Hi, a rental firm wants a quadcopter frame kit for camera work. They fit their own motors, props, battery and electronics. The aircraft get lent out, landed badly and patched up at the back of a van, so one broken arm has to come off with hand tools while the other three stay put. About 3,000 kits a year, mid-priced: it mustn't feel cheap, but it isn't a showpiece either.

It needs 500 mm diagonally between motors, and 330 mm props with at least 20 mm between tips. Each motor pulls up to 12 N. All-up weight is 2 kg, landing at up to 3 g, so call it 60 N, often on one side first. Keep the bare kit under 550 g and inside a 450 x 450 x 280 mm case. It carries a 500 g battery on a strap up to 35 mm wide, plus 300 to 500 g of camera and gimbal with 150 mm of height free under the mount. They must be able to balance it by hand to within 5 mm of the middle, without ballast. It should stand on a 20 degree slope and work outdoors, drizzle included. The flight controller weighs about 50 g and should feel no more than half of the rotor shake from 5,000 rpm up.

Motors are 28 mm across with M3 holes on 16 and 19 mm. Boards use M3 on 30.5 and 45 mm squares. Some of their gimbals hook onto two 10 mm round rails at 60 mm centres, others bolt to something flat. Motor leads must be protected. We're a composites cutting shop with a few small moulding presses. We can't lay up or cure our own shapes, and assembly is hand tools on a bench, so nothing that needs measuring into place.

**Design reasoning**

Two loads govern the frame. In flight, each motor pulls up with 12 N at 250 mm from the centre. On landing, 60 N comes up through the legs, and I give all of it to one leg because they often touch down on one side. The rest is about repair, balance and vibration.

**Arms that carry thrust and leads**

Four arms in an X put neighbouring motors 500 / √2 = 353.6 mm apart, which leaves 23.6 mm between 330 mm props. A flat arm routed from sheet is the obvious choice for this shop. At 20 x 4 mm it has 80 mm² of section and a modulus of 53 mm³, and the leads lie outside it. A 16 mm tube with a 14 mm bore has 47 mm² and 166 mm³, and the leads run inside, so I take the tube. At the outer root clamp, 81 mm from the centre, it sees 12 x 169 = 2,030 N mm, or 12 MPa.

Plates and tubes are carbon-fibre and epoxy laminate, listed as phenolic laminate, the shop's nearest grade, and bought as sheet and tube, since we can't cure shapes. It conducts, and a short could start a fire, so the kit's bag is to hold eight nylon spacers with nylon screws, which keep both boards clear of the plates. The bag's contents aren't in the model yet.

The arms could hang under a single 2 mm plate, but a strip as wide as a clamp, 26.5 mm, has a modulus of only 18 mm³ and would reach about 115 MPa. Two plates 22 mm apart hold the tube from both sides and leave a bay for electronics. Each arm sits in two pairs of clamp halves, 9 mm between centres. That is close: the couple is 2,030 / 9, about 230 N at each clamp. Wider spacing would lower it, but would push the tubes into the bay. I keep the bay and accept the load, which is under 3 MPa on a seat 16 mm across and 5 mm long.

The halves stop 0.5 mm short of each other, so the M2.5 screws squeeze the tube. At 0.3 N m a screw pulls about 0.3 / (0.2 x 0.0025) = 600 N. Two of them add 1,200 / 80 = 15 MPa to the thrust's 3 MPa on the seat, and, spread evenly, squeeze the tube's 1 mm wall round its girth with about 600 / (5 x 1) = 120 MPa. No screw goes through an arm. Two pips on each half's back drop into blind seats in the plate and place it. The innermost halves have a lug that the arm is pushed against, and a rib on each lug enters a notch in the arm's inner end, so the arm can't turn. Pins then place the motor box flush with the arm's outer end, which gives the 500 mm diagonal without measuring.

**Motor boxes**

A box is two identical plates and two clamp pairs 33 mm apart. Four radial slots take M3 screws on 16 and 19 mm. On a round tube the grip would be friction alone, and a box that works loose brings the aircraft down. So both halves of the box's inner pair have a 2.6 mm pin in the seat, which enters a 2.7 mm hole in the arm. Each pin stands 0.8 mm into the wall, so the halves would have to part by 1.6 mm before the box could turn or slide. Pins and notch also set the box level: 0.05 mm of play to each side at both, 7.5 mm from the axis, lets it tilt by less than 1 degree.

There are two penalties. Friction alone still keeps the arm from sliding out of its root clamps, so the screws need checking as the nylon settles. That isn't enough for a part that can bring the aircraft down: before release the root needs a catch that still lets one arm out alone. And the tube runs under the motor's screws, so changing a motor means opening its box.

**Standing on a slope**

Vertical legs 55 mm either side of the middle would tip at atan(55 / 214) = 14 degrees, taking the centre of mass as high as the bottom plate. Splayed by 17 degrees, the legs set the skids 117 mm out, which gives over 28 degrees. Fore and aft the foam reaches 108 mm, which gives over 26.

The legs use the arms' tube section. With 60 N on one foot, the bending at the socket's mouth is 60 x 192 x sin 17° = 3,370 N mm, or 20 MPa. The leg's cross bolt runs fore and aft, so its holes sit near the neutral axis of that bending. The socket is slit into two jaws that the bolt draws onto the leg, so the leg slides in by hand and then has no play. At the foot, two identical tee halves clamp leg and skid. The skids are 10 mm tube with an 8 mm bore. With 30 N on each foam sleeve they see 30 x 45 / 58 = 23 MPa at the tee. All 60 N on the end of one sleeve would give about 92 MPa, and that landing needs a test.

**Balance by sliding**

The gimbals' two 10 mm rails at 60 mm centres can carry everything, so battery and camera both slide on them. A 500 g camera at the front stop bends each rail at 3 g with 7.5 x 66 / 58, about 9 MPa. A fixed tray with several strap positions would be lighter, but it only trims in steps. The tray's middle runs from 73 to 25 mm behind the centre, and the gimbal plate's from 77 to 115 mm ahead of it. With 500 g on each, the best setting leaves (500 x 77 - 500 x 73) / 2,000 = 1 mm. With a 300 g camera at 100 mm, the battery goes to 60 mm behind.

Rubber grommets in ring hangers grip the rails. The frame's grommets should hold the pair with about 100 N, the gimbal should slide at about 60 N and the tray at about 50 N, so trimming one doesn't drag the rails along. These are estimates to be tested. The tray's bridges hook round the rails, each hook with a sprung upper jaw and a bead. Its screws are countersunk, so the pack lies flat against the underside. Friction alone could let the gimbal slide off the front: at 3 g a 500 g camera pushes with 15 N, and wet rails hold less than dry ones. So an M2.5 screw crosses each rail near both ends. With its head it is 16.5 mm long, and a hanger's 14.5 mm bore can't pass it. Its lock nut is run up only until it touches, as full torque could crack the rail's 1 mm wall.

**A quiet deck for the controller**

The controller sits on its own small plate on four hollow silicone dampers. I estimate 0.95 N/mm for each. With 57 g on them, including the plate and screws, the deck rings at √(3,800 / 0.057) / 2π = 41 Hz. At 5,000 rpm, or 83 Hz, it passes on 1 / ((83 / 41)² - 1), about a third. A board under about 35 g would need added weight to keep it below half.

**Making it**

At 3,000 kits a year the plates don't justify tools, so they are drilled and routed from 2 mm sheet, or 1.5 mm for tray and gimbal plate. The pip seats are blind and all in one face, so one set-up is enough. Tubes are sawn from two stock sections, and legs, arms and rails are cross-drilled in jigs. One cut across an arm's inner end makes its notch. The small parts repeat: 16 plain clamp halves, 8 with the lug and 8 with a pin make 96,000 a year, which suits injection moulding in glass-filled nylon. Sockets, tees, hangers and bridges follow in the same PA6-GF30. Grommets, arm bushes and skid caps are moulded in EPDM, dampers in silicone, skid sleeves in foam. Screws, lock nuts, brass inserts, nylon spacers and braided sleeve are bought.

**Assembly and repair**

Sockets and frame hangers go onto the bottom plate first. The tray is held in place while the rails slide through hangers and hooks, and the rails' rear stops are fitted. The lower clamp halves drop into their seats and the upper ones lie on them, the top plate and controller deck go on, and sixteen screws stay slack. Each arm goes in to its stop and is tightened, then its box is closed round it and its bush pushed in. Legs, feet and gimbal mount follow, and the rails' front stops come last.

To change an arm, the user unplugs the leads, undoes the box's four screws and takes it off, then slackens four root screws and pulls the tube. The other arms stay clamped. A leg comes out after one cross bolt. A cracked socket is the slow repair, because its screws lie between the plates.

**Check against the brief**

- Motor diagonal and props: met, 500 mm and 23.6 mm between tips.
- Thrust of 12 N: 12 MPa in the arm, against several hundred for carbon-fibre tube, which is met. Centre plates, the clamps' grip, the tube's wall under their preload and arm vibration to be tested.
- Landing at 60 N on one side: 20 MPa in the leg and 23 MPa in the skid on a flat touchdown. The bottom plate round the sockets, the joints and tip-first landings to be tested.
- Mass under 550 g: budget 480 g, and about 15 g for the bag of spacers, screws and braided sleeves. That leaves 55 g for a hood and the root catches, to be weighed.
- Case: met, about 399 x 399 x 248 mm.
- Battery strap: met, 40 mm slots.
- Height under the gimbal mount: met, 185 mm below the screw heads.
- Balance within 5 mm: met fore and aft, about 1 mm at the worst payload, with battery and camera centred on their mounts. Nothing slides sideways, so there they must be centred.
- Slope: met against tipping, 26 degrees at the worst direction. Not sliding takes a friction of tan 20° = 0.36, to be tested with wet foam.
- Rotor shake: about a third by estimate, to be tested.
- Drizzle: missed, as the frame gives the electronics no cover. A bought-in hood has to close deck and bay. How it fits round the arms, is fastened, lets the leads out and keeps the boards cool must be worked out. The case leaves 32 mm of height for it, but at the plates' corners it must stay below the blade tips, which reach that far in, so its shape also depends on the height of the firm's motors. Grip on wet rails is to be tested.
- Arm change with hand tools: met.
- Motor, board and rail patterns: met, with M3 slots for 16 and 19 mm, M3 holes on 30.5 and 45 mm squares, and 10 mm rails at 60 mm.
- Protected leads: missed until the braided sleeve is added to the kit's parts. The short loop from the motor would lie bare and rub on the arm's sawn end, so a rubber bush lines that end. A braided sleeve from the kit's bag is to cover the loop and run on through the arm, past its sawn inner edge.
- Gimbals that bolt on: met with a base that bridges the plate's long slot. Without one, the two 4 mm rims at the slot's ends reach about 70 MPa at 3 g.
- No measuring in assembly: met, as lugs, notches and pins set the motors' diagonal and level. Feet, skids and rails are set by eye.
- Price level: not costed, so still open. Material, moulds, bought parts and bench time have to be priced.

The model below doesn't have the hood, the root catch or the bag's contents yet, and I'm holding back the kit's release for them.

design.py (build123d, millimetres) builds the pieces and their assembly, and ends with product, the parts list, where each made piece names the folder of its shop programs. Its other words: bodies: what moves as one, the first standing still; joins: how the copies of a body hold; joints: a tree, each at 0 in the pose drawn; holds_by: the pair that keeps a setting, or hand, or load; stops: copies that meet at the end of a range; followers: pushed along until they touch; springs: their two ends; order: each copy with the way it comes from, and how far; show: about six seconds of the product at work; flexes: a piece that bends as the hinge; limbs: a latch, tab or flap that bends as part of its piece; carries: the load of its use; yearly: how many are made in a year; spec: the ratings, loads, sizes and flows of such a product; tools: tool points with their payload. Part 1 of 2:

FILE: design.py
"""Carbon fibre quadcopter frame kit, 500 mm between motors: tube arms, fixed T legs, payload rails, battery tray and gimbal plate.

The kit is sold bare: motors, propellers, battery, boards and wires are the builder's. x points forward, y to the left.
"""

from math import cos, radians, sin, sqrt

from build123d import *


# Stock
LAMINATE = "phenolic laminate"
NYLON, RUBBER = "PA6-GF30", "rubber EPDM"
PLATE_T = 2  # centre, motor and controller plates
LIGHT_T = 1.5  # battery tray and gimbal plate
TUBE_D, TUBE_BORE = 16, 14  # arms and legs; the builder's motor leads run in the arms' bore
ROD_D, ROD_BORE = 10, 8  # rails and skids; the skids' bore
CORNER_R = 1.2  # inside corners of routed windows
LEAD_IN = 0.4
DRAFT, PIN_DRAFT = 1, 0.6

# Screws
BOLT_D, BOLT_HOLE = 2.5, 2.7  # M2.5, drawn to 0.3 N m above the lock nut's own torque, but across the rails only until the nut touches
BUTTON_D, BUTTON_H, BUTTON_KEY = 4.7, 1.4, 1.5  # ISO 7380
CAP_HEADS = {2.5: (4.5, 2), 3: (5.5, 2.5)}  # ISO 4762: head and key of each thread
NUT_AF, NUT_HEX_H, NUT_H, NUT_COLLAR_D = 5, 2, 2.75, 4.7  # ISO 10511
TAP_D, TAP_L, TAP_PITCH, TAP_HEAD_D, TAP_HEAD_H = 2.2, 8, 1, 4.2, 1.8  # thread-forming pan head screw
SUNK_HEAD_D, SINK_D = 4.4, 4.5  # the same with a 90 degree head, which lies just under the tray's face
TAP_HOLE, PILOT_D, PILOT_DEPTH = 2.5, 1.9, 7  # about two diameters of full thread in the nylon
CLAMP_BOLT_L, LEG_BOLT_L, SKID_BOLT_L, PINCH_BOLT_L = 30, 25, 20, 14  # each passes its nut's insert by two pitches or more
FLANGE_BOLT_D, FLANGE_BOLT_L, FLANGE_HOLE = 3, 6, 3.4
INSERT_D, INSERT_L = 4, 4  # brass, M3
M3_HOLE = 3.2  # for the builder's motors and boards

# Arms and their clamps
WHEELBASE = 500
ARM_ANGLES = (45, 135, 225, 315)
ARM_L = 202  # the inner end lies between the plates
CLAMP_W, CLAMP_T, CLAMP_H = 26.5, 5.8, 11  # one half, from the tube's axis to the plate
CLAMP_GAP = 0.5  # between the halves, so that the screws squeeze the tube
CLAMP_PITCH = 20.5
PIP_D, PIP_H, PIP_PITCH, PIP_LEAD_IN = 2, 0.8, 12, 0.3  # two pips on each half's back place it on its plate
PIP_SEAT_D, PIP_SEAT_DEPTH = 2.2, 1  # their blind seats, in the plates' inner faces
ARM_STOP_W, ARM_STOP_T, ARM_STOP_H = 8, 1.6, 5.5  # a lug on the inner root clamp, which the arm is pushed against
ROOT_CLAMPS = (72, 81)  # from the centre
BOX_PITCH = 33  # between the clamps of a motor box
ARM_RIB_W, ARM_RIB_L = 2, 1.2  # on the lug; it enters a notch across the arm's inner end
ARM_NOTCH_W, ARM_NOTCH_L = 2.1, 1.5
ARM_PIN_D = BOLT_HOLE - 0.1  # in the seat of each box's inner clamp; it enters a hole in the arm
ARM_KEY_R = TUBE_BORE / 2 + 0.2  # ribs and pins end just short of the arm's bore
BUSH_HEAD_D, BUSH_HEAD_H, BUSH_R = 15.2, 1.5, 0.6  # lines the arm's outer end, where the motor leads go in
BUSH_NECK_D, BUSH_NECK_L, BUSH_BORE = TUBE_BORE + 0.3, 5, 11  # tight in the arm

# Motor plate: 16 x 19 mm M3 face of 22xx outrunners
MOTOR_PATTERN = (16, 19)
MOTOR_SHAFT_HOLE = 8.5
MOTOR_EAR_R, MOTOR_PLATE_W, MOTOR_SLOT_PLAY = 3.8, 28, 1
MOTOR_VENT = [(7.5, 0), (13.5, -5), (13.5, 5)]

# Centre plates
TOP_W, BOTTOM_W = 148, 146
ACROSS_CORNERS, OUTLINE_R = 170, 10
ROOT_WINDOW = (6, 8)  # between the root clamps
TIE_SLOT_W = 3
TOP_WINDOW, TOP_NOTCH, TOP_WINDOW_R = (52, 41), (20, 50), 2
TOP_SIDE_WINDOW = [(37, -19), (45, -27), (45, 27), (37, 19)]
TOP_SLOTS = [  # centre, length, direction; each is mirrored into all quarters
    ((55.5, 0), 66, 90), ((65, 21.5), 32, 90), ((0, 65), 16, 0), ((27.5, 65), 18, 0),
    ((0, 42.5), 10, 0), ((17, 42.5), 9, 0), ((39.5, 39), 14, 45)]
CENTRE_HOLE, LEG_HOLE = 14, 19
SPOKE_WINDOW = [(10.5, 4.5), (29.5, 4.5), (28.5, 11), (23.5, 18)]
CORNER_WINDOW = [(22.5, 36), (30, 30.5), (40, 30.5), (45, 38.5), (34, 48.5)]
EDGE_WINDOW = [(25.5, 52), (35, 61), (25.5, 62)]
LEAD_SLOT, LEAD_SLOT_X = (9, 28), 41.5  # passes the battery lead
BOARD_PATTERN = 45  # 45 mm square face of power boards
SPARE_HOLES = [(32, 0), (0, 33), (32, 23), (56, 0)]

# Controller plate and dampers
STACK_PATTERN = 30.5  # 30.5 mm square face of flight controllers
CONTROLLER_OUTLINE = [(10.5, 4.5), (37.5, 24), (30, 32.5), (17.5, 19.5)]  # one quarter: notch, ear, side
CONTROLLER_R = 4.5
CONTROLLER_WINDOW = [(3, 4), (14, 11.5), (9.5, 15), (3, 15)]
DAMPER_PITCH = (60, 50)
DAMPER_GAP, DAMPER_D, DAMPER_HOLE = 5.5, 10, 6.5
DAMPER_NECK_D, DAMPER_NECK_L = DAMPER_HOLE + 0.5, PLATE_T - 0.2  # tight in the plates
DAMPER_HEAD_D, DAMPER_HEAD_H, DAMPER_SHOULDER_D = 9.5, 1.2, 7.5
DAMPER_BORE, DAMPER_HOLLOW_D, DAMPER_HOLLOW_H, DAMPER_SHORE = 6, 9, 4.9, 30  # open at the lower end only
DAMPER_ROCK = 1.5  # degrees, which is 1 mm at a damper

# Legs
LEG_Y, LEG_SPLAY, LEG_L = 55, 17, 198
FLANGE_PITCH, FLANGE_SIZE, FLANGE_T, FLANGE_R = (27, 25), (35, 33), INSERT_L, 4
SOCKET_D, SOCKET_L, SOCKET_BLEND = 20, 21, 1
SOCKET_FLOOR, SOCKET_WAY_D = 4, 12.5  # the shoulder that the leg stands on
SOCKET_SLIT = 1  # parts the socket, up to its flange, into two jaws
SOCKET_BORE = TUBE_D + 0.1  # the leg slides home by hand; the jaws then take up the play
LEG_BOLT_AT, LEG_BOSS_D, LEG_BOSS_SPAN = 14, 6.5, 21  # the cross bolt draws the jaws onto the leg, and pins it
TEE_L, TEE_CROSS_D, TEE_D, TEE_H, TEE_BALL_AT, TEE_BLEND = 38, 13, 19, 24, 2.7, 1
TEE_GAP = 0.2  # between the halves; the ears close it and bear on each other before they are overstrained
TEE_GRIP = 0.1  # the skid's seat is this much small, so that the halves bear there first
TEE_FLOOR = 11  # the shoulder that the leg stands on
TEE_EAR_SPAN, TEE_EAR_H, TEE_EAR_T, TEE_EAR_R, TEE_EAR_BLEND, PINCH_PITCH = 30, 7, 4.5, 1.5, 2, 24  # the ears' thickness and root blend
SKID_BOLT_AT, SKID_BOSS_D = 7.5, 5.4  # the middle screw passes between the two tubes, and draws the halves onto the skid
NUT_TRAP_AF, NUT_TRAP_DEPTH = NUT_AF + 0.2, BUTTON_H  # takes that screw's head in one half and its nut in the other
SKID_L = 245
FOAM_D, FOAM_L, FOAM_BORE, FOAM_START, FOAM_EDGE = 20, 88, 9, 20, 0.8
FOAM_GROOVES, FOAM_PITCH, FOAM_GROOVE_W, FOAM_GROOVE_D = 5, 15, 2.5, 15.5
SKID_CAP_D, SKID_CAP_L, SKID_CAP_END, SKID_CAP_BORE = 12, 12.5, 1.5, 9.6
SKID_CAP_RINGS, SKID_CAP_RING_H, SKID_CAP_RING_R = (5, 9), 0.2, 0.6  # keep their grip on a wet skid

# Payload rails: two 10 mm tubes at 60 mm, the usual face for gimbal hooks
RAIL_L, RAIL_SPACING, RAIL_REAR, RAIL_DROP = 264, 60, -120, 12.5
RAIL_STOP_AT = 4.5  # from each end; a screw across the rail, too long to pass a hanger's bore
HANGER_X, HANGER_D, HANGER_T, HANGER_BORE, HANGER_PITCH = 49, 19, 6, 14.5, 14
HANGER_PIP_D, HANGER_PIP_H = BOLT_HOLE - 0.2, 1.3  # stands in the plate's hole between the two screws
HANGER_POCKET, HANGER_POCKET_PITCH = (3, 2.2, 3.5), 5.8  # two core out the foot
GROMMET_D, GROMMET_R, GROMMET_SHORE = 16.5, 0.6, 60
# Stretched on the rail, each waist swells to the hanger's bore and no further. The frame's four grommets hold the rails with about 100 N
# (50 N to push one rail in), so the gimbal at 60 N and the tray at 50 N slide on them without dragging them along.
GROMMET_L, GROMMET_BORE, GROMMET_WAIST_D = 12, 9.6, 14.2  # bore and waist
GIMBAL_GROMMET_L, GIMBAL_GROMMET_BORE, GIMBAL_GROMMET_WAIST_D = 10.5, 9.7, 14.3  # bore and waist

# Battery tray
TRAY_DROP = 30
TRAY_SIZE, TRAY_R = (98, 38), 4
TRAY_WAIST_W, TRAY_WAIST_L, TRAY_WAIST_RUN = 32, 43, 5
STRAP_SLOT, STRAP_PITCH = (40, 4.5), 23
BRIDGE_PITCH, BRIDGE_SCREW_PITCH = 69, 25
BRIDGE_T, BRIDGE_BASE_T, BRIDGE_KNEE, BRIDGE_V = 9, 3, 5.5, 4.5
BRIDGE_STRUT_TOPS = [(30, -6.2), (24.5, 3)]  # where the outer and the inner strut run into the hook
BRIDGE_WINDOW = [(8.6, -25.5), (15.7, -25.5), (26, -7.5), (21.5, -4)]
BRIDGE_BOSS_T, BRIDGE_BOSS_H = 5, PILOT_DEPTH + 1  # a web across each window's foot takes the screw
HOOK_MOUTH, HOOK_D = 130, 13  # the angle that stays open; the upper jaw is a spring
HOOK_OFFSET = 0.9  # the outside lies inboard of the rail's axis, so the jaw tapers from 2.4 to 1.1 and bends evenly
HOOK_GRIP, HOOK_BEAD_R, HOOK_BEAD_AT = 0.3, 0.7, 75  # a bead on that jaw, drawn free, presses on the rail with about 33 N at 30 MPa

# Gimbal plate
GIMBAL_X, GIMBAL_D, GIMBAL_W = 100.5, 67, 46
GIMBAL_PITCH, GIMBAL_LUG, GIMBAL_LUG_R = 34, (15, 81), 3
GIMBAL_SLOT_W, GIMBAL_FAN_W, GIMBAL_FAN_ANGLE = 4, 3.2, 30
GIMBAL_LONG_SLOT, GIMBAL_CROSS_SLOT = 59, ((0, 12), 14)
GIMBAL_FAN = [((18.5, 11.8), 18), ((25, 8), 11)]  # centre, length
GIMBAL_HOLES = [(6.5, 12), (11.5, 16)]

# Heights and places that follow
LEG_RUN = SOCKET_FLOOR + LEG_L + TEE_FLOOR
SKID_Z = FOAM_D / 2
BOTTOM_Z = SKID_Z + LEG_RUN * cos(radians(LEG_SPLAY))
ARM_Z = BOTTOM_Z + PLATE_T + CLAMP_H
TOP_Z = ARM_Z + CLAMP_H
CONTROLLER_Z = TOP_Z + PLATE_T + DAMPER_GAP
RAIL_Z = BOTTOM_Z - RAIL_DROP
TRAY_Z = RAIL_Z - TRAY_DROP - LIGHT_T
GIMBAL_Z = RAIL_Z - RAIL_DROP - LIGHT_T
MOTOR_R = WHEELBASE / 2
BOX_CLAMPS = (MOTOR_R - BOX_PITCH / 2, MOTOR_R + BOX_PITCH / 2)
ARM_START = BOX_CLAMPS[1] + CLAMP_T / 2 - ARM_L  # with the motor box flush with the arm's end, the diagonal is right
TRAY_X = -HANGER_X + (GROMMET_L + BRIDGE_T - BRIDGE_PITCH) / 2  # at its rear stop, with the rear hooks wholly on the rails
TEE_EARS_T = 2 * TEE_EAR_T + TEE_GAP
NUT_TRAP_Y = TEE_D / 2 - NUT_TRAP_DEPTH
PINCH_AT = TEE_H - TEE_EAR_H / 2
LOW = (Align.CENTER, Align.CENTER, Align.MIN)
HIGH = (Align.CENTER, Align.CENTER, Align.MAX)


def quarters(*points):
    """The points and their mirror images in both axes."""
    return sorted({(sx * x, sy * y) for x, y in points for sx in (1, -1) for sy in (1, -1)})


def window(points):
    """A routed window through these corners."""
    with BuildSketch(mode=Mode.PRIVATE) as shape:
        with BuildLine():
            Polyline(*points, close=True)
        make_face()
        fillet(shape.vertices(), CORNER_R)
    return shape.sketch


def in_quarters(shape):
    """A sketch and its mirror images in both axes."""
    with BuildSketch(mode=Mode.PRIVATE) as pattern:
        add(shape)
        mirror(about=Plane.XZ)
        mirror(about=Plane.YZ)
    return pattern.sketch


def slot(centre, length, width, angle):
    with BuildSketch(mode=Mode.PRIVATE) as shape:
        with Locations(centre):
            SlotOverall(length, width, rotation=angle)
    return shape.sketch


HANGER_HOLES = [(HANGER_X, RAIL_SPACING / 2 + side * HANGER_PITCH / 2) for side in (-1, 1)]
FLANGE_HOLES = [(FLANGE_PITCH[0] / 2, LEG_Y + side * FLANGE_PITCH[1] / 2) for side in (-1, 1)]
GIMBAL_SCREWS = [(GIMBAL_PITCH / 2, y) for _, y in HANGER_HOLES]
TRAY_SCREWS = quarters((BRIDGE_PITCH / 2, BRIDGE_SCREW_PITCH / 2))
ROOT_PLACES = [Rot(0, 0, angle) * Pos(r, 0, 0) for angle in ARM_ANGLES for r in ROOT_CLAMPS]


def centre_plate(width):
    """What both centre plates share: a square with cut corners, and the root clamps' holes."""
    with BuildSketch() as plate:
        Rectangle(width, width)
        Rectangle(ACROSS_CORNERS, ACROSS_CORNERS, rotation=45, mode=Mode.INTERSECT)
        fillet(plate.vertices(), OUTLINE_R)
        with PolarLocations(sum(ROOT_CLAMPS) / 2, 4, ARM_ANGLES[0]):
            RectangleRounded(*ROOT_WINDOW, CORNER_R, mode=Mode.SUBTRACT)
            with GridLocations(ROOT_CLAMPS[1] - ROOT_CLAMPS[0], CLAMP_PITCH, 2, 2):
                Circle(BOLT_HOLE / 2, mode=Mode.SUBTRACT)
    return plate.sketch


def pip_seats(*clamps):
    """The blind seats for the pips of clamp halves that stand at these places on a plate's upper face."""
    with BuildPart(mode=Mode.PRIVATE) as seats:
        with Locations(*[Pos(0, 0, PLATE_T) * clamp for clamp in clamps]):
            with GridLocations(0, PIP_PITCH, 1, 2):
                Cylinder(PIP_SEAT_D / 2, PIP_SEAT_DEPTH, align=HIGH)
    return seats.part


def make_top_plate():
    """Its inner face is up."""
    blank, seats = centre_plate(TOP_W), pip_seats(*ROOT_PLACES)
    with BuildSketch() as middle:
        Rectangle(*TOP_WINDOW)
        Rectangle(*TOP_NOTCH)
        fillet(middle.vertices(), TOP_WINDOW_R)
    cuts = [middle.sketch, in_quarters(window(TOP_SIDE_WINDOW))]
    cuts += [in_quarters(slot(centre, length, TIE_SLOT_W, angle)) for centre, length, angle in TOP_SLOTS]
    with BuildPart() as plate:
        with BuildSketch():
            add(blank)
            add(cuts, mode=Mode.SUBTRACT)
            with GridLocations(*DAMPER_PITCH, 2, 2):
                Circle(DAMPER_HOLE / 2, mode=Mode.SUBTRACT)
            # A 3 mm driver reaches the hangers' screws through the eight holes above them; the other four are spare.
            with Locations(*quarters(*HANGER_HOLES, FLANGE_HOLES[1])):
                Circle(M3_HOLE / 2, mode=Mode.SUBTRACT)
        extrude(amount=PLATE_T)
        add(seats, mode=Mode.SUBTRACT)
    return plate.part


def make_bottom_plate():
    blank, seats = centre_plate(BOTTOM_W), pip_seats(*ROOT_PLACES)
    spokes = in_quarters(window(SPOKE_WINDOW))
    cuts = [spokes, spokes.rotate(Axis.Z, 90), in_quarters(window(CORNER_WINDOW)), in_quarters(window(EDGE_WINDOW))]
    with BuildPart() as plate:
        with BuildSketch():
            add(blank)
            add(cuts, mode=Mode.SUBTRACT)
            Circle(CENTRE_HOLE / 2, mode=Mode.SUBTRACT)
            with Locations(*quarters((0, LEG_Y))):
                Circle(LEG_HOLE / 2, mode=Mode.SUBTRACT)
            with Locations(*quarters((LEAD_SLOT_X, 0))):
                SlotOverall(LEAD_SLOT[1], LEAD_SLOT[0], rotation=90, mode=Mode.SUBTRACT)
            with Locations(*quarters(*FLANGE_HOLES)):
                Circle(FLANGE_HOLE / 2, mode=Mode.SUBTRACT)
            with GridLocations(2 * HANGER_X, RAIL_SPACING, 2, 2):
                Circle(BOLT_HOLE / 2, mode=Mode.SUBTRACT)
            with Locations(*quarters(*HANGER_HOLES)):
                Circle(TAP_HOLE / 2, mode=Mode.SUBTRACT)
            with Locations(*quarters((BOARD_PATTERN / 2, BOARD_PATTERN / 2), *SPARE_HOLES)):
                Circle(M3_HOLE / 2, mode=Mode.SUBTRACT)
        extrude(amount=PLATE_T)
        add(seats, mode=Mode.SUBTRACT)
    return plate.part


def make_controller_plate():
    side = [*CONTROLLER_OUTLINE, *[(-x, y) for x, y in reversed(CONTROLLER_OUTLINE)]]
    windows = in_quarters(window(CONTROLLER_WINDOW))
    with BuildPart() as plate:
        with BuildSketch() as outline:
            Polygon(*side, *[(-x, -y) for x, y in side], align=None)
            fillet(outline.vertices(), CONTROLLER_R)
            add(windows, mode=Mode.SUBTRACT)
            with GridLocations(*DAMPER_PITCH, 2, 2):
                Circle(DAMPER_HOLE / 2, mode=Mode.SUBTRACT)
            with Locations((0, 0), *quarters((STACK_PATTERN / 2, STACK_PATTERN / 2))):
                Circle(M3_HOLE / 2, mode=Mode.SUBTRACT)
        extrude(amount=PLATE_T)
    return plate.part


def make_motor_plate():
    """Its inner face is up."""
    vents, seats = in_quarters(window(MOTOR_VENT)), pip_seats(Pos(-BOX_PITCH / 2, 0, 0), Pos(BOX_PITCH / 2, 0, 0))
    near, far = (across / 2 for across in MOTOR_PATTERN)
    x, y = (BOX_PITCH + CLAMP_T) / 2, CLAMP_W / 2 - CORNER_R / 2
    with BuildPart() as plate:
        with BuildSketch() as outline:
            with BuildLine():
                ThreePointArc((-BOX_PITCH / 2, y), (0, MOTOR_PLATE_W / 2), (BOX_PITCH / 2, y))
                Polyline((BOX_PITCH / 2, y), (x, CLAMP_PITCH / 2), (x, -CLAMP_PITCH / 2), (BOX_PITCH / 2, -y))
                ThreePointArc((BOX_PITCH / 2, -y), (0, -MOTOR_PLATE_W / 2), (-BOX_PITCH / 2, -y))
                Polyline((-BOX_PITCH / 2, -y), (-x, -CLAMP_PITCH / 2), (-x, CLAMP_PITCH / 2), (-BOX_PITCH / 2, y))
            make_face()
            with GridLocations(BOX_PITCH, CLAMP_PITCH, 2, 2):
                Circle(MOTOR_EAR_R)
            fillet([v for v in outline.vertices() if abs(v.X) < x + 0.01 and (abs(v.X) < BOX_PITCH / 2 and abs(v.Y) > y or abs(v.Y) < CLAMP_PITCH / 2)], 2 * CORNER_R)
            with GridLocations(BOX_PITCH, CLAMP_PITCH, 2, 2):
                Circle(BOLT_HOLE / 2, mode=Mode.SUBTRACT)
            Circle(MOTOR_SHAFT_HOLE / 2, mode=Mode.SUBTRACT)
            with PolarLocations((near + far) / 2, 4, 45):
                SlotCenterToCenter(far - near + MOTOR_SLOT_PLAY, M3_HOLE, mode=Mode.SUBTRACT)
            add(vents, mode=Mode.SUBTRACT)
        extrude(amount=PLATE_T)
        add(seats, mode=Mode.SUBTRACT)
    return plate.part


def make_battery_tray():
    """The face that the battery lies against is up."""
    x, y = TRAY_SIZE[0] / 2, TRAY_SIZE[1] / 2
    waist, shoulder = TRAY_WAIST_L / 2, TRAY_WAIST_L / 2 + TRAY_WAIST_RUN
    side = [(x, y), (shoulder, y), (waist, TRAY_WAIST_W / 2), (-waist, TRAY_WAIST_W / 2), (-shoulder, y), (-x, y)]
    with BuildPart() as tray:
        with BuildSketch() as outline:
            Polygon(*side, *[(-u, -v) for u, v in side], align=None)
            fillet(outline.vertices(), TRAY_R)
            with GridLocations(0, STRAP_PITCH, 1, 2):
                SlotOverall(*STRAP_SLOT, mode=Mode.SUBTRACT)
        extrude(amount=LIGHT_T)
        with Locations(*[(u, v, LIGHT_T) for u, v in TRAY_SCREWS]):
            CounterSinkHole(TAP_HOLE / 2, SINK_D / 2, counter_sink_angle=90)
    return tray.part


def make_gimbal_plate():
    cuts = [in_quarters(slot(centre, length, GIMBAL_FAN_W, GIMBAL_FAN_ANGLE)) for centre, length in GIMBAL_FAN]
    cuts.append(in_quarters(slot(*GIMBAL_CROSS_SLOT, GIMBAL_SLOT_W, 90)))
    with BuildPart() as plate:
        with BuildSketch() as outline:
            Circle(GIMBAL_D / 2)
            Rectangle(GIMBAL_D, GIMBAL_W, mode=Mode.INTERSECT)
            with GridLocations(GIMBAL_PITCH, 0, 2, 1):
                RectangleRounded(*GIMBAL_LUG, GIMBAL_LUG_R)
            fillet([v for v in outline.vertices() if abs(abs(v.Y) - GIMBAL_W / 2) < 1], CORNER_R)
            SlotOverall(GIMBAL_LONG_SLOT, GIMBAL_SLOT_W, mode=Mode.SUBTRACT)
            add(cuts, mode=Mode.SUBTRACT)
            with Locations(*quarters(*GIMBAL_SCREWS)):
                Circle(TAP_HOLE / 2, mode=Mode.SUBTRACT)
            with Locations(*quarters((GIMBAL_PITCH / 2, RAIL_SPACING / 2), *GIMBAL_HOLES)):
                Circle(BOLT_HOLE / 2, mode=Mode.SUBTRACT)
        extrude(amount=LIGHT_T)
    return plate.part


def tube(diameter, bore, length):
    """A length of tube along z, with a lead-in at both ends."""
    with BuildPart() as part:
        Cylinder(diameter / 2, length, align=LOW)
        chamfer(part.edges().filter_by(GeomType.CIRCLE), LEAD_IN)
        Cylinder(bore / 2, length, align=LOW, mode=Mode.SUBTRACT)
    return part.part


def make_arm_tube():
    """The inner end, at z = 0, is notched for the root clamps' ribs; the cross hole takes the box's pins."""
    blank = tube(TUBE_D, TUBE_BORE, ARM_L)
    with BuildPart() as arm:
        add(blank)
        with BuildSketch(Plane.YZ):
            Rectangle(ARM_NOTCH_W, 2 * ARM_NOTCH_L)
            with Locations((0, BOX_CLAMPS[0] - ARM_START)):
                Circle(BOLT_HOLE / 2)
        extrude(amount=TUBE_D, both=True, mode=Mode.SUBTRACT)
    return arm.part


def make_leg_tube():
    blank = tube(TUBE_D, TUBE_BORE, LEG_L)
    with BuildPart() as leg:
        add(blank)
        with BuildSketch(Plane.YZ):
            with Locations((0, LEG_L + SOCKET_FLOOR - LEG_BOLT_AT)):
                Circle(BOLT_HOLE / 2)
        extrude(amount=TUBE_D, both=True, mode=Mode.SUBTRACT)
    return leg.part


def make_skid_tube():
    return tube(ROD_D, ROD_BORE, SKID_L)


def make_rail():
    blank = tube(ROD_D, ROD_BORE, RAIL_L)
    with BuildPart() as rod:
        add(blank)
        with BuildSketch(Plane.XZ):
            with Locations((0, RAIL_STOP_AT), (0, RAIL_L - RAIL_STOP_AT)):
                Circle(BOLT_HOLE / 2)
        extrude(amount=ROD_D, both=True, mode=Mode.SUBTRACT)
    return rod.part


def clamp_block(stop=None, pinned=False):
    """The tube lies along x; the flat back, at z = CLAMP_H, bears on a plate. stop: the x at which a lug meets the tube's end. pinned: with a pin in the seat."""
    half, r, mouth = CLAMP_T / 2, TUBE_D / 2, TUBE_D / 2 + LEAD_IN
    seat = [(half, 0), (half, mouth), (half - LEAD_IN, r), (LEAD_IN - half, r), (-half, mouth)]
    with BuildPart() as clamp:
        with BuildSketch(Plane.XY.offset(CLAMP_H)):
            RectangleRounded(CLAMP_T, CLAMP_W, 2 * LEAD_IN)
        extrude(amount=CLAMP_GAP / 2 - CLAMP_H, taper=DRAFT)
        chamfer(clamp.faces().sort_by(Axis.Z)[0].edges(), LEAD_IN)
        if stop:
            with BuildSketch(Plane.XY.offset(CLAMP_H)):
                RectangleRounded(ARM_STOP_T - stop, ARM_STOP_W, 2 * LEAD_IN, align=(Align.MAX, Align.CENTER))
            extrude(amount=-ARM_STOP_H, taper=DRAFT)
            seat += [(stop, mouth), (stop, TUBE_BORE / 2), (stop - ARM_STOP_T, TUBE_BORE / 2)]
        with BuildSketch(Plane.XY):
            Polygon(*seat, (seat[-1][0], 0), align=None)
        revolve(axis=Axis.X, mode=Mode.SUBTRACT)
        if stop:
            with Locations((stop - ARM_STOP_T / 2, 0, ARM_KEY_R)):
                Box(ARM_STOP_T / 2 + ARM_RIB_L, ARM_RIB_W, TUBE_D - TUBE_BORE, align=(Align.MIN, Align.CENTER, Align.MIN))
        if pinned:
            with Locations((0, 0, ARM_KEY_R)):
                Cylinder(ARM_PIN_D / 2, TUBE_D - TUBE_BORE, align=LOW)
        with BuildSketch(Plane.XY.offset(CLAMP_GAP / 2)):  # widest at the back, where the screw comes in
            with GridLocations(0, CLAMP_PITCH, 1, 2):
                Circle(BOLT_HOLE / 2)
        extrude(amount=CLAMP_H, taper=-PIN_DRAFT, mode=Mode.SUBTRACT)
        with Locations((0, 0, CLAMP_H)):
            with GridLocations(0, PIP_PITCH, 1, 2):
                Cylinder(PIP_D / 2, PIP_H, align=LOW)
        chamfer(clamp.edges().group_by(Axis.Z)[-1], PIP_LEAD_IN)
    return clamp.part


def make_clamp_half():
    return clamp_block()


def make_stop_clamp_half():
    return clamp_block(ARM_START - ROOT_CLAMPS[0])


def make_pin_clamp_half():
    return clamp_block(pinned=True)


FLANGE_PLANE = Plane(origin=(0, 0, 0), x_dir=(1, 0, 0), z_dir=(0, sin(radians(LEG_SPLAY)), cos(radians(LEG_SPLAY))))


def socket_slit():
    with BuildPart() as slit:
        with BuildSketch():
            Rectangle(SOCKET_SLIT, SOCKET_D + 2 * SOCKET_BLEND)
        extrude(amount=-SOCKET_L, taper=-PIN_DRAFT)
        split(bisect_by=FLANGE_PLANE.offset(-FLANGE_T - SOCKET_BLEND - LEAD_IN), keep=Keep.BOTTOM)
    return slit.part


def make_leg_socket():
    """The leg runs down along z; the flange's top passes through the origin, at the leg's splay."""
    slit = socket_slit()
    with BuildPart() as socket:
        with BuildSketch(Plane.XY.offset(-SOCKET_L)):
            Circle(SOCKET_D / 2)
        extrude(amount=SOCKET_L + SOCKET_D / 2, taper=-DRAFT)
        split(bisect_by=FLANGE_PLANE, keep=Keep.BOTTOM)
        with BuildSketch(FLANGE_PLANE):
            RectangleRounded(*FLANGE_SIZE, FLANGE_R)
        extrude(amount=-FLANGE_T)
        fillet(socket.edges(Select.NEW), SOCKET_BLEND)
        with Locations((0, 0, -LEG_BOLT_AT)):
            Cylinder(LEG_BOSS_D / 2, LEG_BOSS_SPAN, rotation=(0, 90, 0))
            Cylinder(BOLT_HOLE / 2, LEG_BOSS_SPAN, rotation=(0, 90, 0), mode=Mode.SUBTRACT)
        with BuildSketch(Plane.XZ):
            r, way = SOCKET_BORE / 2, SOCKET_WAY_D / 2
            Polygon((0, -SOCKET_L), (r + LEAD_IN, -SOCKET_L), (r, LEAD_IN - SOCKET_L), (r, -SOCKET_FLOOR), (way, -SOCKET_FLOOR),
                    (way - LEAD_IN, SOCKET_FLOOR), (0, SOCKET_FLOOR), align=None)
        revolve(axis=Axis.Z, mode=Mode.SUBTRACT)
        add(slit, mode=Mode.SUBTRACT)
        with BuildSketch(FLANGE_PLANE):
            with GridLocations(*FLANGE_PITCH, 2, 2):
                Circle(INSERT_D / 2)
        extrude(amount=-FLANGE_T, mode=Mode.SUBTRACT)
    return socket.part


def make_tee_half():
    """The skid lies along x, the leg along z, and this half on the +y side of both."""
    split_plane = Plane(origin=(0, TEE_GAP / 2, 0), x_dir=(-1, 0, 0), z_dir=(0, 1, 0))
    with BuildPart() as tee:
        with BuildSketch(Plane.XZ):
            with BuildLine():
                RadiusArc((0, TEE_BALL_AT - TEE_D / 2), (TEE_D / 2, TEE_BALL_AT), -TEE_D / 2)
                Polyline((TEE_D / 2, TEE_BALL_AT), (TEE_D / 2, TEE_H), (0, TEE_H), (0, TEE_BALL_AT - TEE_D / 2))
            make_face()
        revolve(axis=Axis.Z)
        Cylinder(TEE_CROSS_D / 2, TEE_L, rotation=(0, 90, 0))
        fillet(tee.edges(Select.NEW), TEE_BLEND)
        with BuildSketch(Plane.XZ) as ears:
            with Locations((0, PINCH_AT)):
                Rectangle(TEE_EAR_SPAN, TEE_EAR_H)
            fillet(ears.vertices().group_by(Axis.Y)[0], TEE_EAR_R)
        extrude(amount=TEE_EARS_T / 2, both=True)
        fillet([e for e in tee.edges(Select.NEW) if e.center().Z < TEE_H - LEAD_IN], TEE_EAR_BLEND)
        with BuildSketch(Plane.XZ):
            r, way = TUBE_D / 2, TUBE_BORE / 2 - LEAD_IN
            Polygon((0, 0), (ROD_D / 2 - 1, 0), (way, TEE_FLOOR), (r, TEE_FLOOR), (r, TEE_H - LEAD_IN), (r + LEAD_IN, TEE_H), (0, TEE_H), align=None)
        revolve(axis=Axis.Z, mode=Mode.SUBTRACT)
        with BuildSketch(split_plane):
            with Locations((0, SKID_BOLT_AT)):
                Circle(SKID_BOSS_D / 2)
        extrude(amount=TUBE_BORE / 2, taper=-DRAFT)
        with BuildSketch(Plane.XY):
            x, r = TEE_L / 2, (ROD_D - TEE_GRIP) / 2
            Polygon((-x, 0), (x, 0), (x, r + LEAD_IN), (x - LEAD_IN, r), (LEAD_IN - x, r), (-x, r + LEAD_IN), align=None)
        revolve(axis=Axis.X, mode=Mode.SUBTRACT)
        with BuildSketch(split_plane):  # keeps one half, and drafts its end faces
            with Locations((0, TEE_H)):
                Rectangle(TEE_L, 2 * TEE_H, align=(Align.CENTER, Align.MAX))
        extrude(amount=TEE_D, taper=DRAFT, mode=Mode.INTERSECT)
        with BuildSketch(split_plane):
            with Locations((-PINCH_PITCH / 2, PINCH_AT), (PINCH_PITCH / 2, PINCH_AT), (0, SKID_BOLT_AT)):
                Circle(BOLT_HOLE / 2)
        extrude(amount=TEE_D, mode=Mode.SUBTRACT)
        with BuildSketch(split_plane.offset(NUT_TRAP_Y - TEE_GAP / 2)):
            with Locations((0, SKID_BOLT_AT)):
                RegularPolygon(NUT_TRAP_AF / 2, 6, major_radius=False)
        extrude(amount=NUT_TRAP_DEPTH, mode=Mode.SUBTRACT)
    return tee.part


FOAM_GROOVES_AT = [FOAM_L / 2 + (k - (FOAM_GROOVES - 1) / 2) * FOAM_PITCH for k in range(FOAM_GROOVES)]


def make_foam_sleeve():
    with BuildPart() as sleeve:
        with BuildSketch(Plane.XZ) as section:
            with Locations((FOAM_BORE / 2, 0)):
                Rectangle((FOAM_D - FOAM_BORE) / 2, FOAM_L, align=Align.MIN)
            with Locations(*[(FOAM_GROOVE_D / 2, z) for z in FOAM_GROOVES_AT]):
                Rectangle(FOAM_D, FOAM_GROOVE_W, align=(Align.MIN, Align.CENTER), mode=Mode.SUBTRACT)
            fillet(section.vertices().group_by(Axis.X)[-1], FOAM_EDGE)
        revolve(axis=Axis.Z)
    return sleeve.part


def make_skid_cap():
    """The closed end lies at z = 0."""
    with BuildPart() as cap:
        Cylinder(SKID_CAP_D / 2, SKID_CAP_L, align=LOW)
        fillet(cap.edges().sort_by(Axis.Z)[0], SKID_CAP_END)
        with Locations((0, 0, SKID_CAP_END)):
            Cylinder(SKID_CAP_BORE / 2, SKID_CAP_L, align=LOW, mode=Mode.SUBTRACT)
        chamfer(cap.edges().group_by(Axis.Z)[-1].sort_by(SortBy.RADIUS)[0], LEAD_IN)
        with Locations(*[(0, 0, z) for z in SKID_CAP_RINGS]):
            Torus(SKID_CAP_BORE / 2 - SKID_CAP_RING_H + SKID_CAP_RING_R, SKID_CAP_RING_R)
    return cap.part


def pilots(plane, pitch):
    """Two pilot holes for thread-forming screws, with lead-ins, sunk into the face that this plane lies on."""
    with BuildPart(mode=Mode.PRIVATE) as holes:
        with Locations(plane):
            with GridLocations(0, pitch, 1, 2):
                Cylinder(PILOT_D / 2, PILOT_DEPTH, align=HIGH)
                Cone(PILOT_D / 2, PILOT_D / 2 + LEAD_IN, LEAD_IN, align=HIGH)
    return holes.part


def make_rail_hanger():
    """The rail lies along x; the foot, at z = RAIL_DROP, bears on a plate."""
    foot = Plane.XY.offset(RAIL_DROP)
    holes = pilots(foot, HANGER_PITCH)
    with BuildPart() as hanger:
        with BuildSketch(Plane.YZ):
            with Locations((0, RAIL_DROP)):
                SlotCenterToCenter(2 * RAIL_DROP, HANGER_D, rotation=90)
        extrude(amount=HANGER_T / 2, both=True, taper=DRAFT)
        split(bisect_by=foot, keep=Keep.BOTTOM)
        Cylinder(HANGER_BORE / 2, HANGER_T, rotation=(0, 90, 0), mode=Mode.SUBTRACT)
        chamfer([e for e in hanger.edges().filter_by(GeomType.CIRCLE) if abs(e.radius - HANGER_BORE / 2) < 0.01], LEAD_IN)
        add(holes, mode=Mode.SUBTRACT)
        with BuildSketch(foot):
            with GridLocations(0, HANGER_POCKET_PITCH, 1, 2):
                RectangleRounded(*HANGER_POCKET[:2], 2 * LEAD_IN)
        extrude(amount=-HANGER_POCKET[2], taper=DRAFT, mode=Mode.SUBTRACT)
        with Locations(foot):
            Cylinder(HANGER_PIP_D / 2, HANGER_PIP_H, align=LOW)
        chamfer(hanger.edges().group_by(Axis.Z)[-1], LEAD_IN)
    return hanger.part


def rubber_bush(length, bore, waist):
    """Its bore is smaller than the rail, which it grips by friction."""
    with BuildPart() as bush:
        with BuildSketch(Plane.XZ) as section:
            with Locations((bore / 2, 0)):
                Rectangle((GROMMET_D - bore) / 2, length, align=(Align.MIN, Align.CENTER))
            fillet(section.vertices().group_by(Axis.X)[-1], GROMMET_R)
            chamfer(section.vertices().group_by(Axis.X)[0], LEAD_IN)
            with Locations((waist / 2, 0)):
                Rectangle(GROMMET_D, HANGER_T, align=(Align.MIN, Align.CENTER), mode=Mode.SUBTRACT)
        revolve(axis=Axis.Z)
    return bush.part


def make_grommet():
    return rubber_bush(GROMMET_L, GROMMET_BORE, GROMMET_WAIST_D)


def make_gimbal_grommet():
    return rubber_bush(GIMBAL_GROMMET_L, GIMBAL_GROMMET_BORE, GIMBAL_GROMMET_WAIST_D)


def make_arm_bush():
    """Its head bears on the arm's outer end, at z = 0."""
    bore, neck, head = BUSH_BORE / 2, BUSH_NECK_D / 2, BUSH_HEAD_D / 2
    with BuildPart() as bush:
        with BuildSketch(Plane.XZ) as section:
            Polygon((bore, -BUSH_NECK_L), (neck - LEAD_IN, -BUSH_NECK_L), (neck, LEAD_IN - BUSH_NECK_L), (neck, 0),
                    (head, 0), (head, BUSH_HEAD_H), (bore, BUSH_HEAD_H), align=None)
            fillet(section.vertices().group_by(Axis.Y)[-1], BUSH_R)
        revolve(axis=Axis.Z)
    return bush.part


def make_tray_bridge():
    """A truss with a hook round each rail; the rails lie along x at z = 0, and the tray under its base."""
    rail, base, half = RAIL_SPACING / 2, -TRAY_DROP, TRAY_SIZE[1] / 2
    bead = ROD_D / 2 - HOOK_GRIP + HOOK_BEAD_R
    mouth = [(HOOK_D * cos(radians(a)), HOOK_D * sin(radians(a))) for a in (-HOOK_MOUTH / 2, 0, HOOK_MOUTH / 2)]
    with BuildSketch() as outline:
        Polygon((0, base - BRIDGE_BASE_T), (half, base - BRIDGE_BASE_T), (half, base + BRIDGE_KNEE), *BRIDGE_STRUT_TOPS,
                (BRIDGE_V, base + BRIDGE_BASE_T), (0, base + BRIDGE_BASE_T), align=None)
        with Locations((rail - HOOK_OFFSET, 0)):
            Circle(HOOK_D / 2)
        with Locations((rail, 0)):
            Polygon((0, 0), *mouth, align=None, mode=Mode.SUBTRACT)
        mirror(about=Plane.YZ)
    opening, holes = window(BRIDGE_WINDOW), pilots(Plane.XY.offset(base).rotated((0, 180, 0)), BRIDGE_SCREW_PITCH)
    with BuildPart() as bridge:
        with BuildSketch(Plane.YZ):
            add(outline.sketch)
        extrude(amount=BRIDGE_T / 2, both=True, taper=DRAFT)
        split(bisect_by=Plane.XY.offset(base))
        with BuildSketch(Plane.YZ):
            add(opening)
            mirror(about=Plane.YZ)
        extrude(amount=BRIDGE_T / 2, both=True, taper=-DRAFT, mode=Mode.SUBTRACT)
        with BuildSketch(Plane.YZ):
            add(opening)
            split(bisect_by=Plane.XZ.offset(-base - BRIDGE_BOSS_H))
            offset(amount=LEAD_IN)
            mirror(about=Plane.YZ)
        extrude(amount=BRIDGE_BOSS_T / 2, both=True, taper=DRAFT)
        with GridLocations(0, RAIL_SPACING, 1, 2):
            Cylinder(ROD_D / 2, BRIDGE_T, rotation=(0, 90, 0), mode=Mode.SUBTRACT)
        with Locations((0, 0, bead * sin(radians(HOOK_BEAD_AT)))):
            with GridLocations(0, RAIL_SPACING + 2 * bead * cos(radians(HOOK_BEAD_AT)), 1, 2):
                Cylinder(HOOK_BEAD_R, BRIDGE_T - 2 * LEAD_IN, rotation=(0, 90, 0))
        add(holes, mode=Mode.SUBTRACT)
    return bridge.part


def make_damper():
    """A hollow ball with a neck and a head at each end; its middle lies at z = 0, and the upper head is closed."""
    ball, neck = DAMPER_GAP / 2, DAMPER_GAP / 2 + DAMPER_NECK_L
    end, bore, hollow = neck + DAMPER_HEAD_H, DAMPER_BORE / 2, DAMPER_HOLLOW_H / 2
    with BuildPart() as damper:
        with BuildSketch(Plane.XZ) as section:
            with BuildLine():
                ThreePointArc((DAMPER_SHOULDER_D / 2, -ball), (DAMPER_D / 2, 0), (DAMPER_SHOULDER_D / 2, ball))
                ThreePointArc((bore, -hollow), (DAMPER_HOLLOW_D / 2, 0), (bore, hollow))
                for s in (1, -1):
                    Polyline((DAMPER_SHOULDER_D / 2, s * ball), (DAMPER_NECK_D / 2, s * ball), (DAMPER_NECK_D / 2, s * neck), (DAMPER_HEAD_D / 2, s * neck),
                             (DAMPER_HEAD_D / 2, s * end), (bore, s * end), (bore, s * hollow))
            make_face()
            with Locations((0, neck)):
                Rectangle(bore, DAMPER_HEAD_H, align=Align.MIN)
            fillet([v for v in section.vertices() if abs(abs(v.Y) - end) < 0.01 and v.X > bore + 0.01], 2 * LEAD_IN)
        revolve(axis=Axis.Z)
    return damper.part


def shank(diameter, length):
    with BuildPart() as part:
        Cylinder(diameter / 2, length, align=HIGH)
        chamfer(part.edges().sort_by(Axis.Z)[0], 0.3)
    return part.part


def button_screw(length):
    body = shank(BOLT_D, length)
    with BuildPart() as screw:
        with BuildSketch(Plane.XZ):
            with BuildLine():
                Polyline((0.95, BUTTON_H), (0, BUTTON_H), (0, 0), (BUTTON_D / 2, 0), (BUTTON_D / 2, 0.3))
                RadiusArc((BUTTON_D / 2, 0.3), (0.95, BUTTON_H), -BUTTON_D / 2)
            make_face()
        revolve(axis=Axis.Z)
        add(body)
        with BuildSketch(Plane.XY.offset(BUTTON_H)):
            RegularPolygon(BUTTON_KEY / 2, 6, major_radius=False)
        extrude(amount=-1, mode=Mode.SUBTRACT)
    return screw.part


def cap_screw(diameter, length):
    body, (head, key) = shank(diameter, length), CAP_HEADS[diameter]
    with BuildPart() as screw:
        Cylinder(head / 2, diameter, align=LOW)
        chamfer(screw.edges().sort_by(Axis.Z)[-1], 0.2)
        add(body)
        with BuildSketch(Plane.XY.offset(diameter)):
            RegularPolygon(key / 2, 6, major_radius=False)
        extrude(amount=-1.3, mode=Mode.SUBTRACT)
    return screw.part


def make_clamp_screw():
    return button_screw(CLAMP_BOLT_L)


def make_leg_screw():
    return button_screw(LEG_BOLT_L)


def make_skid_screw():
    return button_screw(SKID_BOLT_L)


def make_flange_screw():
    return cap_screw(FLANGE_BOLT_D, FLANGE_BOLT_L)


def make_pinch_screw():
    return cap_screw(BOLT_D, PINCH_BOLT_L)


def make_tapping_screw():
    with BuildPart() as screw:
        with BuildSketch(Plane.XZ) as section:
            Polygon((0, -TAP_L), (0.2, -TAP_L), (TAP_D / 2, 0.8 * TAP_D - TAP_L), (TAP_D / 2, 0), (TAP_HEAD_D / 2, 0), (TAP_HEAD_D / 2, TAP_HEAD_H), (0, TAP_HEAD_H), align=None)
            fillet(section.vertices().group_by(Axis.X)[-1].sort_by(Axis.Y)[-1], 0.8)
        revolve(axis=Axis.Z)
        with BuildSketch(Plane.XY.offset(TAP_HEAD_H)):
            Rectangle(TAP_D, 0.5)
            Rectangle(0.5, TAP_D)
        extrude(amount=-1, mode=Mode.SUBTRACT)
    return screw.part


def make_tray_screw():
    with BuildPart() as screw:
        with BuildSketch(Plane.XZ):
            Polygon((0, -TAP_L), (0.2, -TAP_L), (TAP_D / 2, 0.8 * TAP_D - TAP_L), (TAP_D / 2, (TAP_D - SUNK_HEAD_D) / 2), (SUNK_HEAD_D / 2, 0), (0, 0), align=None)
        revolve(axis=Axis.Z)
        with BuildSketch():
            Rectangle(TAP_D, 0.5)
            Rectangle(0.5, TAP_D)
        extrude(amount=-0.8, mode=Mode.SUBTRACT)
    return screw.part


def make_flange_insert():
    with BuildPart() as insert:
        Cylinder(INSERT_D / 2, INSERT_L, align=HIGH)
        Hole(FLANGE_BOLT_D / 2)
    return insert.part


def make_lock_nut():
    with BuildPart() as nut:
        with BuildSketch(Plane.XZ):
            flat, corner = NUT_AF / 2, NUT_AF / sqrt(3) + 0.1
            Polygon((BOLT_D / 2, 0), (flat - 0.1, 0), (corner, 0.35), (corner, NUT_HEX_H - 0.35), (NUT_COLLAR_D / 2, NUT_HEX_H),
                    (NUT_COLLAR_D / 2, NUT_H - 0.35), (NUT_COLLAR_D / 2 - 0.35, NUT_H), (BOLT_D / 2, NUT_H), align=None)
        revolve(axis=Axis.Z)
        with BuildSketch():
            RegularPolygon(flat, 6, major_radius=False)
        extrude(amount=NUT_H, mode=Mode.INTERSECT)
    return nut.part

if __name__ == "__main__":
    top_plate, bottom_plate, controller_plate = make_top_plate(), make_bottom_plate(), make_controller_plate()
    motor_plate, battery_tray, gimbal_plate = make_motor_plate(), make_battery_tray(), make_gimbal_plate()
    arm_tube, leg_tube, skid_tube, rail = make_arm_tube(), make_leg_tube(), make_skid_tube(), make_rail()
    clamp_half, stop_clamp_half, leg_socket, tee_half = make_clamp_half(), make_stop_clamp_half(), make_leg_socket(), make_tee_half()
    pin_clamp_half, arm_bush = make_pin_clamp_half(), make_arm_bush()
    rail_hanger, tray_bridge, grommet, gimbal_grommet = make_rail_hanger(), make_tray_bridge(), make_grommet(), make_gimbal_grommet()
    damper, foam_sleeve, skid_cap = make_damper(), make_foam_sleeve(), make_skid_cap()
    clamp_screw, leg_screw, flange_screw, pinch_screw = make_clamp_screw(), make_leg_screw(), make_flange_screw(), make_pinch_screw()
    skid_screw, tapping_screw, tray_screw = make_skid_screw(), make_tapping_screw(), make_tray_screw()
    lock_nut, flange_insert = make_lock_nut(), make_flange_insert()

    flip, along_x, along_back = Rot(180, 0, 0), Rot(0, 90, 0), Rot(0, -90, 0)
    arms = [Pos(0, 0, ARM_Z) * Rot(0, 0, angle) for angle in ARM_ANGLES]
    inner, outer = ([arm * Pos(r, 0, 0) for arm in arms] for r in ROOT_CLAMPS)
    boxes = [arm * Pos(r, 0, 0) for arm in arms for r in BOX_CLAMPS]
    bolts = [clamp * Pos(0, side * CLAMP_PITCH / 2, 0) for clamp in inner + outer + boxes for side in (-1, 1)]
    sockets = [Rot(0, 0, angle) * Pos(0, LEG_Y, BOTTOM_Z) * Rot(LEG_SPLAY, 0, 0) for angle in (0, 180)]
    flange_holes = sorted(quarters(*FLANGE_HOLES), key=lambda hole: -hole[1])
    legs = [Pos(0, side * LEG_Y, BOTTOM_Z) * Rot(side * LEG_SPLAY, 0, 0) for side in (1, -1)]
    tees = [socket * Pos(0, 0, -LEG_RUN) for socket in sockets]
    pinches = [place * Pos(side * PINCH_PITCH / 2, 0, PINCH_AT) * Rot(-90, 0, 0) for place in tees for side in (-1, 1)]
    middles = [place * Pos(0, 0, SKID_BOLT_AT) * Rot(-90, 0, 0) for place in tees]
    skid_ends = [place * way for place in tees for way in (along_x, along_back)]
    hangers = [Pos(x, y, RAIL_Z) for x, y in quarters((HANGER_X, RAIL_SPACING / 2))]
    rail_stops = [Pos(x, side * RAIL_SPACING / 2, RAIL_Z) * Rot(-90 * side, 0, 0)
                  for x in (RAIL_REAR + RAIL_STOP_AT, RAIL_REAR + RAIL_L - RAIL_STOP_AT) for side in (-1, 1)]
    gimbal_hangers = [Pos(GIMBAL_X + x, y, RAIL_Z) * flip for x, y in quarters((GIMBAL_PITCH / 2, RAIL_SPACING / 2))]

    assembly = Compound(children=[
        Pos(0, 0, BOTTOM_Z) * bottom_plate,  # Bottom plate-1
        Pos(0, 0, TOP_Z + PLATE_T) * flip * top_plate,  # Top plate-1
        Pos(0, 0, CONTROLLER_Z) * controller_plate,  # Controller plate-1
        *[Pos(x, y, CONTROLLER_Z - DAMPER_GAP / 2) * damper for x, y in quarters((DAMPER_PITCH[0] / 2, DAMPER_PITCH[1] / 2))],  # Damper
        *[arm * Pos(ARM_START, 0, 0) * along_x * arm_tube for arm in arms],  # Arm tube
        *[arm * Pos(ARM_START + ARM_L, 0, 0) * along_x * arm_bush for arm in arms],  # Arm bush
        *[clamp * way * stop_clamp_half for clamp in inner for way in (flip, Pos())],  # Stop clamp half
        *[clamp * way * clamp_half for clamp in outer + boxes[1::2] for way in (flip, Pos())],  # Clamp half
        *[clamp * way * pin_clamp_half for clamp in boxes[::2] for way in (flip, Pos())],  # Pin clamp half
        *[arm * way * Pos(MOTOR_R, 0, -CLAMP_H - PLATE_T) * motor_plate for arm in arms for way in (Pos(), flip)],  # Motor plate
        *[bolt * Pos(0, 0, CLAMP_H + PLATE_T) * clamp_screw for bolt in bolts],  # Clamp screw
        *[bolt * flip * Pos(0, 0, CLAMP_H + PLATE_T) * lock_nut for bolt in bolts],  # Lock nut
        *[socket * leg_socket for socket in sockets],  # Leg socket
        *[Pos(x, y, BOTTOM_Z) * flange_insert for x, y in flange_holes],  # Flange insert
        *[Pos(x, y, BOTTOM_Z + PLATE_T) * flange_screw for x, y in flange_holes],  # Flange screw
        *[leg * Pos(0, 0, -SOCKET_FLOOR - LEG_L) * leg_tube for leg in legs],  # Leg tube
        *[leg * Pos(LEG_BOSS_SPAN / 2, 0, -LEG_BOLT_AT) * along_x * leg_screw for leg in legs],  # Leg screw
        *[leg * Pos(-LEG_BOSS_SPAN / 2, 0, -LEG_BOLT_AT) * along_back * lock_nut for leg in legs],  # Lock nut
        *[place * Rot(0, 0, angle) * tee_half for place in tees for angle in (180, 0)],  # Tee half
        *[pinch * Pos(0, 0, TEE_EARS_T / 2) * pinch_screw for pinch in pinches],  # Pinch screw
        *[pinch * flip * Pos(0, 0, TEE_EARS_T / 2) * Rot(0, 0, 30) * lock_nut for pinch in pinches],  # Lock nut
        *[middle * Pos(0, 0, NUT_TRAP_Y) * skid_screw for middle in middles],  # Skid screw
        *[middle * flip * Pos(0, 0, NUT_TRAP_Y) * lock_nut for middle in middles],  # Lock nut
        *[place * along_x * Pos(0, 0, -SKID_L / 2) * skid_tube for place in tees],  # Skid tube
        *[end * Pos(0, 0, FOAM_START) * foam_sleeve for end in skid_ends],  # Foam sleeve
        *[end * Pos(0, 0, SKID_L / 2 + SKID_CAP_END) * flip * skid_cap for end in skid_ends],  # Skid cap
        *[Pos(RAIL_REAR, side * RAIL_SPACING / 2, RAIL_Z) * along_x * rail for side in (-1, 1)],  # Rail
        *[stop * Pos(0, 0, ROD_D / 2) * pinch_screw for stop in rail_stops],  # Pinch screw
        *[stop * flip * Pos(0, 0, ROD_D / 2) * Rot(0, 0, 30) * lock_nut for stop in rail_stops],  # Lock nut
        *[hanger * rail_hanger for hanger in hangers + gimbal_hangers],  # Rail hanger
        *[hanger * along_x * grommet for hanger in hangers],  # Grommet
        *[hanger * along_x * gimbal_grommet for hanger in gimbal_hangers],  # Gimbal grommet
        *[Pos(x, y, BOTTOM_Z + PLATE_T) * tapping_screw for x, y in quarters(*HANGER_HOLES)],  # Tapping screw
        Pos(GIMBAL_X, 0, GIMBAL_Z) * gimbal_plate,  # Gimbal plate-1
        *[Pos(GIMBAL_X + x, y, GIMBAL_Z) * flip * tapping_screw for x, y in quarters(*GIMBAL_SCREWS)],  # Tapping screw
        *[Pos(TRAY_X + side * BRIDGE_PITCH / 2, 0, RAIL_Z) * tray_bridge for side in (-1, 1)],  # Tray bridge
        Pos(TRAY_X, 0, TRAY_Z + LIGHT_T) * flip * battery_tray,  # Battery tray-1
        *[Pos(TRAY_X + x, y, TRAY_Z + (SINK_D - SUNK_HEAD_D) / 2) * flip * tray_screw for x, y in TRAY_SCREWS],  # Tray screw
    ])


def copies(piece, *numbers):
    return [f"{piece}-{n}" for n in numbers]


def run(piece, first, count, step=1):
    return copies(piece, *range(first, first + count * step, step))


def made(name, material, finish, **more):
    return {name: {"folder": name.lower().replace(" ", "_"), "material": material, "finish": finish, **more}}


ARMS = ("front left", "rear left", "rear right", "front right")
UP, DOWN, FRONT, REAR = [0, 0, 1], [0, 0, -1], [1, 0, 0], [-1, 0, 0]
TRAY_RANGE = [0, BRIDGE_PITCH - BRIDGE_T - GROMMET_L]
GIMBAL_RANGE = [HANGER_X + (GROMMET_L + GIMBAL_GROMMET_L + GIMBAL_PITCH) / 2 - GIMBAL_X,
                RAIL_REAR + RAIL_L - RAIL_STOP_AT - NUT_AF / 2 - GIMBAL_X - (GIMBAL_PITCH + GIMBAL_GROMMET_L) / 2]
JAW_ROOT, JAW_REACH, JAW_LIFT = 1.5, HOOK_D / 2 + HOOK_OFFSET + 0.5, 3  # where a hook's upper jaw starts and ends above the rail's axis; degrees
JAWS = [(f"{end} {hand} jaw", f"Tray bridge-{n}", f"Rail-{k}", TRAY_X + way * BRIDGE_PITCH / 2, side)
        for n, way, end in ((1, -1, "rear"), (2, 1, "front")) for k, side, hand in ((2, 1, "left"), (1, -1, "right"))]


def outward(k, reach=1, z=0):
    return [reach * cos(radians(ARM_ANGLES[k])), reach * sin(radians(ARM_ANGLES[k])), z]


def put(names, way=None, travel=20):
    return {"put": names, **({"from": way, "travel": travel} if way else {})}


def stop_steps(end):
    """A screw goes through each rail from outside, at the rear (0) or the front (1)."""
    return [step for k, y in enumerate((-1, 1), 2 * end)
            for step in (put(copies("Pinch screw", 5 + k), [0, y, 0]), put(copies("Lock nut", 41 + k), [0, -y, 0], 10))]


def arm_steps(k):
    """The arm goes through its slack root clamps as far as their stop, with its notch over the ribs; the box is closed round it, with the pins in its holes."""
    return [
        put(copies("Arm tube", k + 1), outward(k), 25),
        {"group": f"{ARMS[k]} box", "steps": [
            put(copies("Motor plate", 2 * k + 1)), put(copies("Pin clamp half", 2 * k + 1) + copies("Clamp half", 9 + 2 * k), UP)]},
        put([f"@{ARMS[k]} box"], DOWN),
        put(copies("Pin clamp half", 2 * k + 2) + copies("Clamp half", 10 + 2 * k), UP), put(copies("Motor plate", 2 * k + 2), UP),
        put(run("Clamp screw", 17 + 4 * k, 4), UP, 35), put(run("Lock nut", 17 + 4 * k, 4), DOWN, 10),
        put(copies("Arm bush", k + 1), outward(k), 15)]


def hanger_steps(n, grommet, way):
    return [{"group": f"hanger {n}", "steps": [put(copies("Rail hanger", n)), put([grommet], FRONT, 15)]}, put([f"@hanger {n}"], way)]


def socket_steps(n):
    return [{"group": f"socket {n}", "steps": [put(copies("Leg socket", n)), put(run("Flange insert", 4 * n - 3, 4), UP, 8)]}, put([f"@socket {n}"], DOWN)]


def leg_steps(n, side):
    """The leg is bolted into its socket; the foot is built slack, pushed on up to the tee's shoulder, and tightened parallel to the rails."""
    splay = radians(LEG_SPLAY)
    down, out, ends = [0, side * sin(splay), -cos(splay)], [0, side * cos(splay), sin(splay)], ([side, 0, 0], [-side, 0, 0])
    return [
        put(copies("Leg tube", n), down, 25), put(copies("Leg screw", n), FRONT, 28), put(copies("Lock nut", 32 + n), REAR, 8),
        {"group": f"foot {n}", "steps": [
            put(copies("Tee half", 2 * n - 1)), put(copies("Skid tube", n), out), put(copies("Tee half", 2 * n), out),
            put(run("Pinch screw", 2 * n - 1, 2) + copies("Skid screw", n), out, 25), put(copies("Lock nut", 33 + 2 * n, 34 + 2 * n, 38 + n), [-v for v in out], 10),
            *[put(copies("Foam sleeve", 2 * n - 1 + e), way, 110) for e, way in enumerate(ends)],
            *[put(copies("Skid cap", 2 * n - 1 + e), way, 15) for e, way in enumerate(ends)]]},
        put([f"@foot {n}"], down, 20)]


CARBON, GLOSS, BLACK = "#2b2b2e plastic", "#1c1c1e plastic", "#232325 plastic"
product = {
    "name": "Carbon fibre quadcopter frame, 500 mm",
    "yearly": 3000,
    "pieces": {
        **made("Bottom plate", LAMINATE, CARBON),
        **made("Top plate", LAMINATE, CARBON),
        **made("Controller plate", LAMINATE, CARBON),
        **made("Motor plate", LAMINATE, CARBON),
        **made("Battery tray", LAMINATE, CARBON),
        **made("Gimbal plate", LAMINATE, CARBON),
        **made("Arm tube", LAMINATE, GLOSS),
        **made("Leg tube", LAMINATE, GLOSS),
        **made("Skid tube", LAMINATE, CARBON),
        **made("Rail", LAMINATE, CARBON),
        **made("Clamp half", NYLON, BLACK),
        **made("Stop clamp half", NYLON, BLACK),
        **made("Pin clamp half", NYLON, BLACK),
        **made("Leg socket", NYLON, BLACK),
        **made("Tee half", NYLON, BLACK),
        **made("Rail hanger", NYLON, BLACK),
        **made("Tray bridge", NYLON, BLACK),
        **made("Grommet", RUBBER, "black rubber"),
        **made("Gimbal grommet", RUBBER, "black rubber"),
        **made("Arm bush", RUBBER, "black rubber"),
        **made("Skid cap", RUBBER, "#3c3c44 rubber"),
        **made("Damper", "silicone", "#6fb7dc rubber"),
        **made("Foam sleeve", "foam", "#1e1e1e rubber"),
        "Clamp screw": {"bought": f"ISO7380 M2.5x{CLAMP_BOLT_L}", "finish": "blackened steel"},
        "Leg screw": {"bought": f"ISO7380 M2.5x{LEG_BOLT_L}", "finish": "blackened steel"},
        "Skid screw": {"bought": f"ISO7380 M2.5x{SKID_BOLT_L}", "finish": "blackened steel"},
        "Flange screw": {"bought": f"ISO4762 M{FLANGE_BOLT_D}x{FLANGE_BOLT_L}", "finish": "blackened steel"},
        "Flange insert": {"bought": f"INSERT M{FLANGE_BOLT_D}x{INSERT_L}", "finish": "brass"},
        "Pinch screw": {"bought": f"ISO4762 M2.5x{PINCH_BOLT_L}", "finish": "blackened steel"},
        "Tapping screw": {"bought": f"TAPPING {TAP_D}x{TAP_L}", "finish": "zinc steel"},
        "Tray screw": {"bought": f"countersunk thread-forming screw for plastics {TAP_D} x {TAP_L}", "finish": "zinc steel", "material": "steel",
                       "threads": [{"male": True, "d": TAP_D, "pitch": -TAP_PITCH, "from": [0, 0, (TAP_D - SUNK_HEAD_D) / 2], "to": [0, 0, -TAP_L]}]},
        "Lock nut": {"bought": "ISO10511 M2.5", "finish": "blackened steel"},
    },
    "bodies": {
        "frame": ["Bottom plate-1"],
        "tray": ["Battery tray-1", *run("Tray bridge", 1, 2), *run("Tray screw", 1, 4)],
        "gimbal mount": ["Gimbal plate-1", *run("Rail hanger", 5, 4), *run("Gimbal grommet", 1, 4), *run("Tapping screw", 9, 8)],
        "controller deck": ["Controller plate-1"],
    },
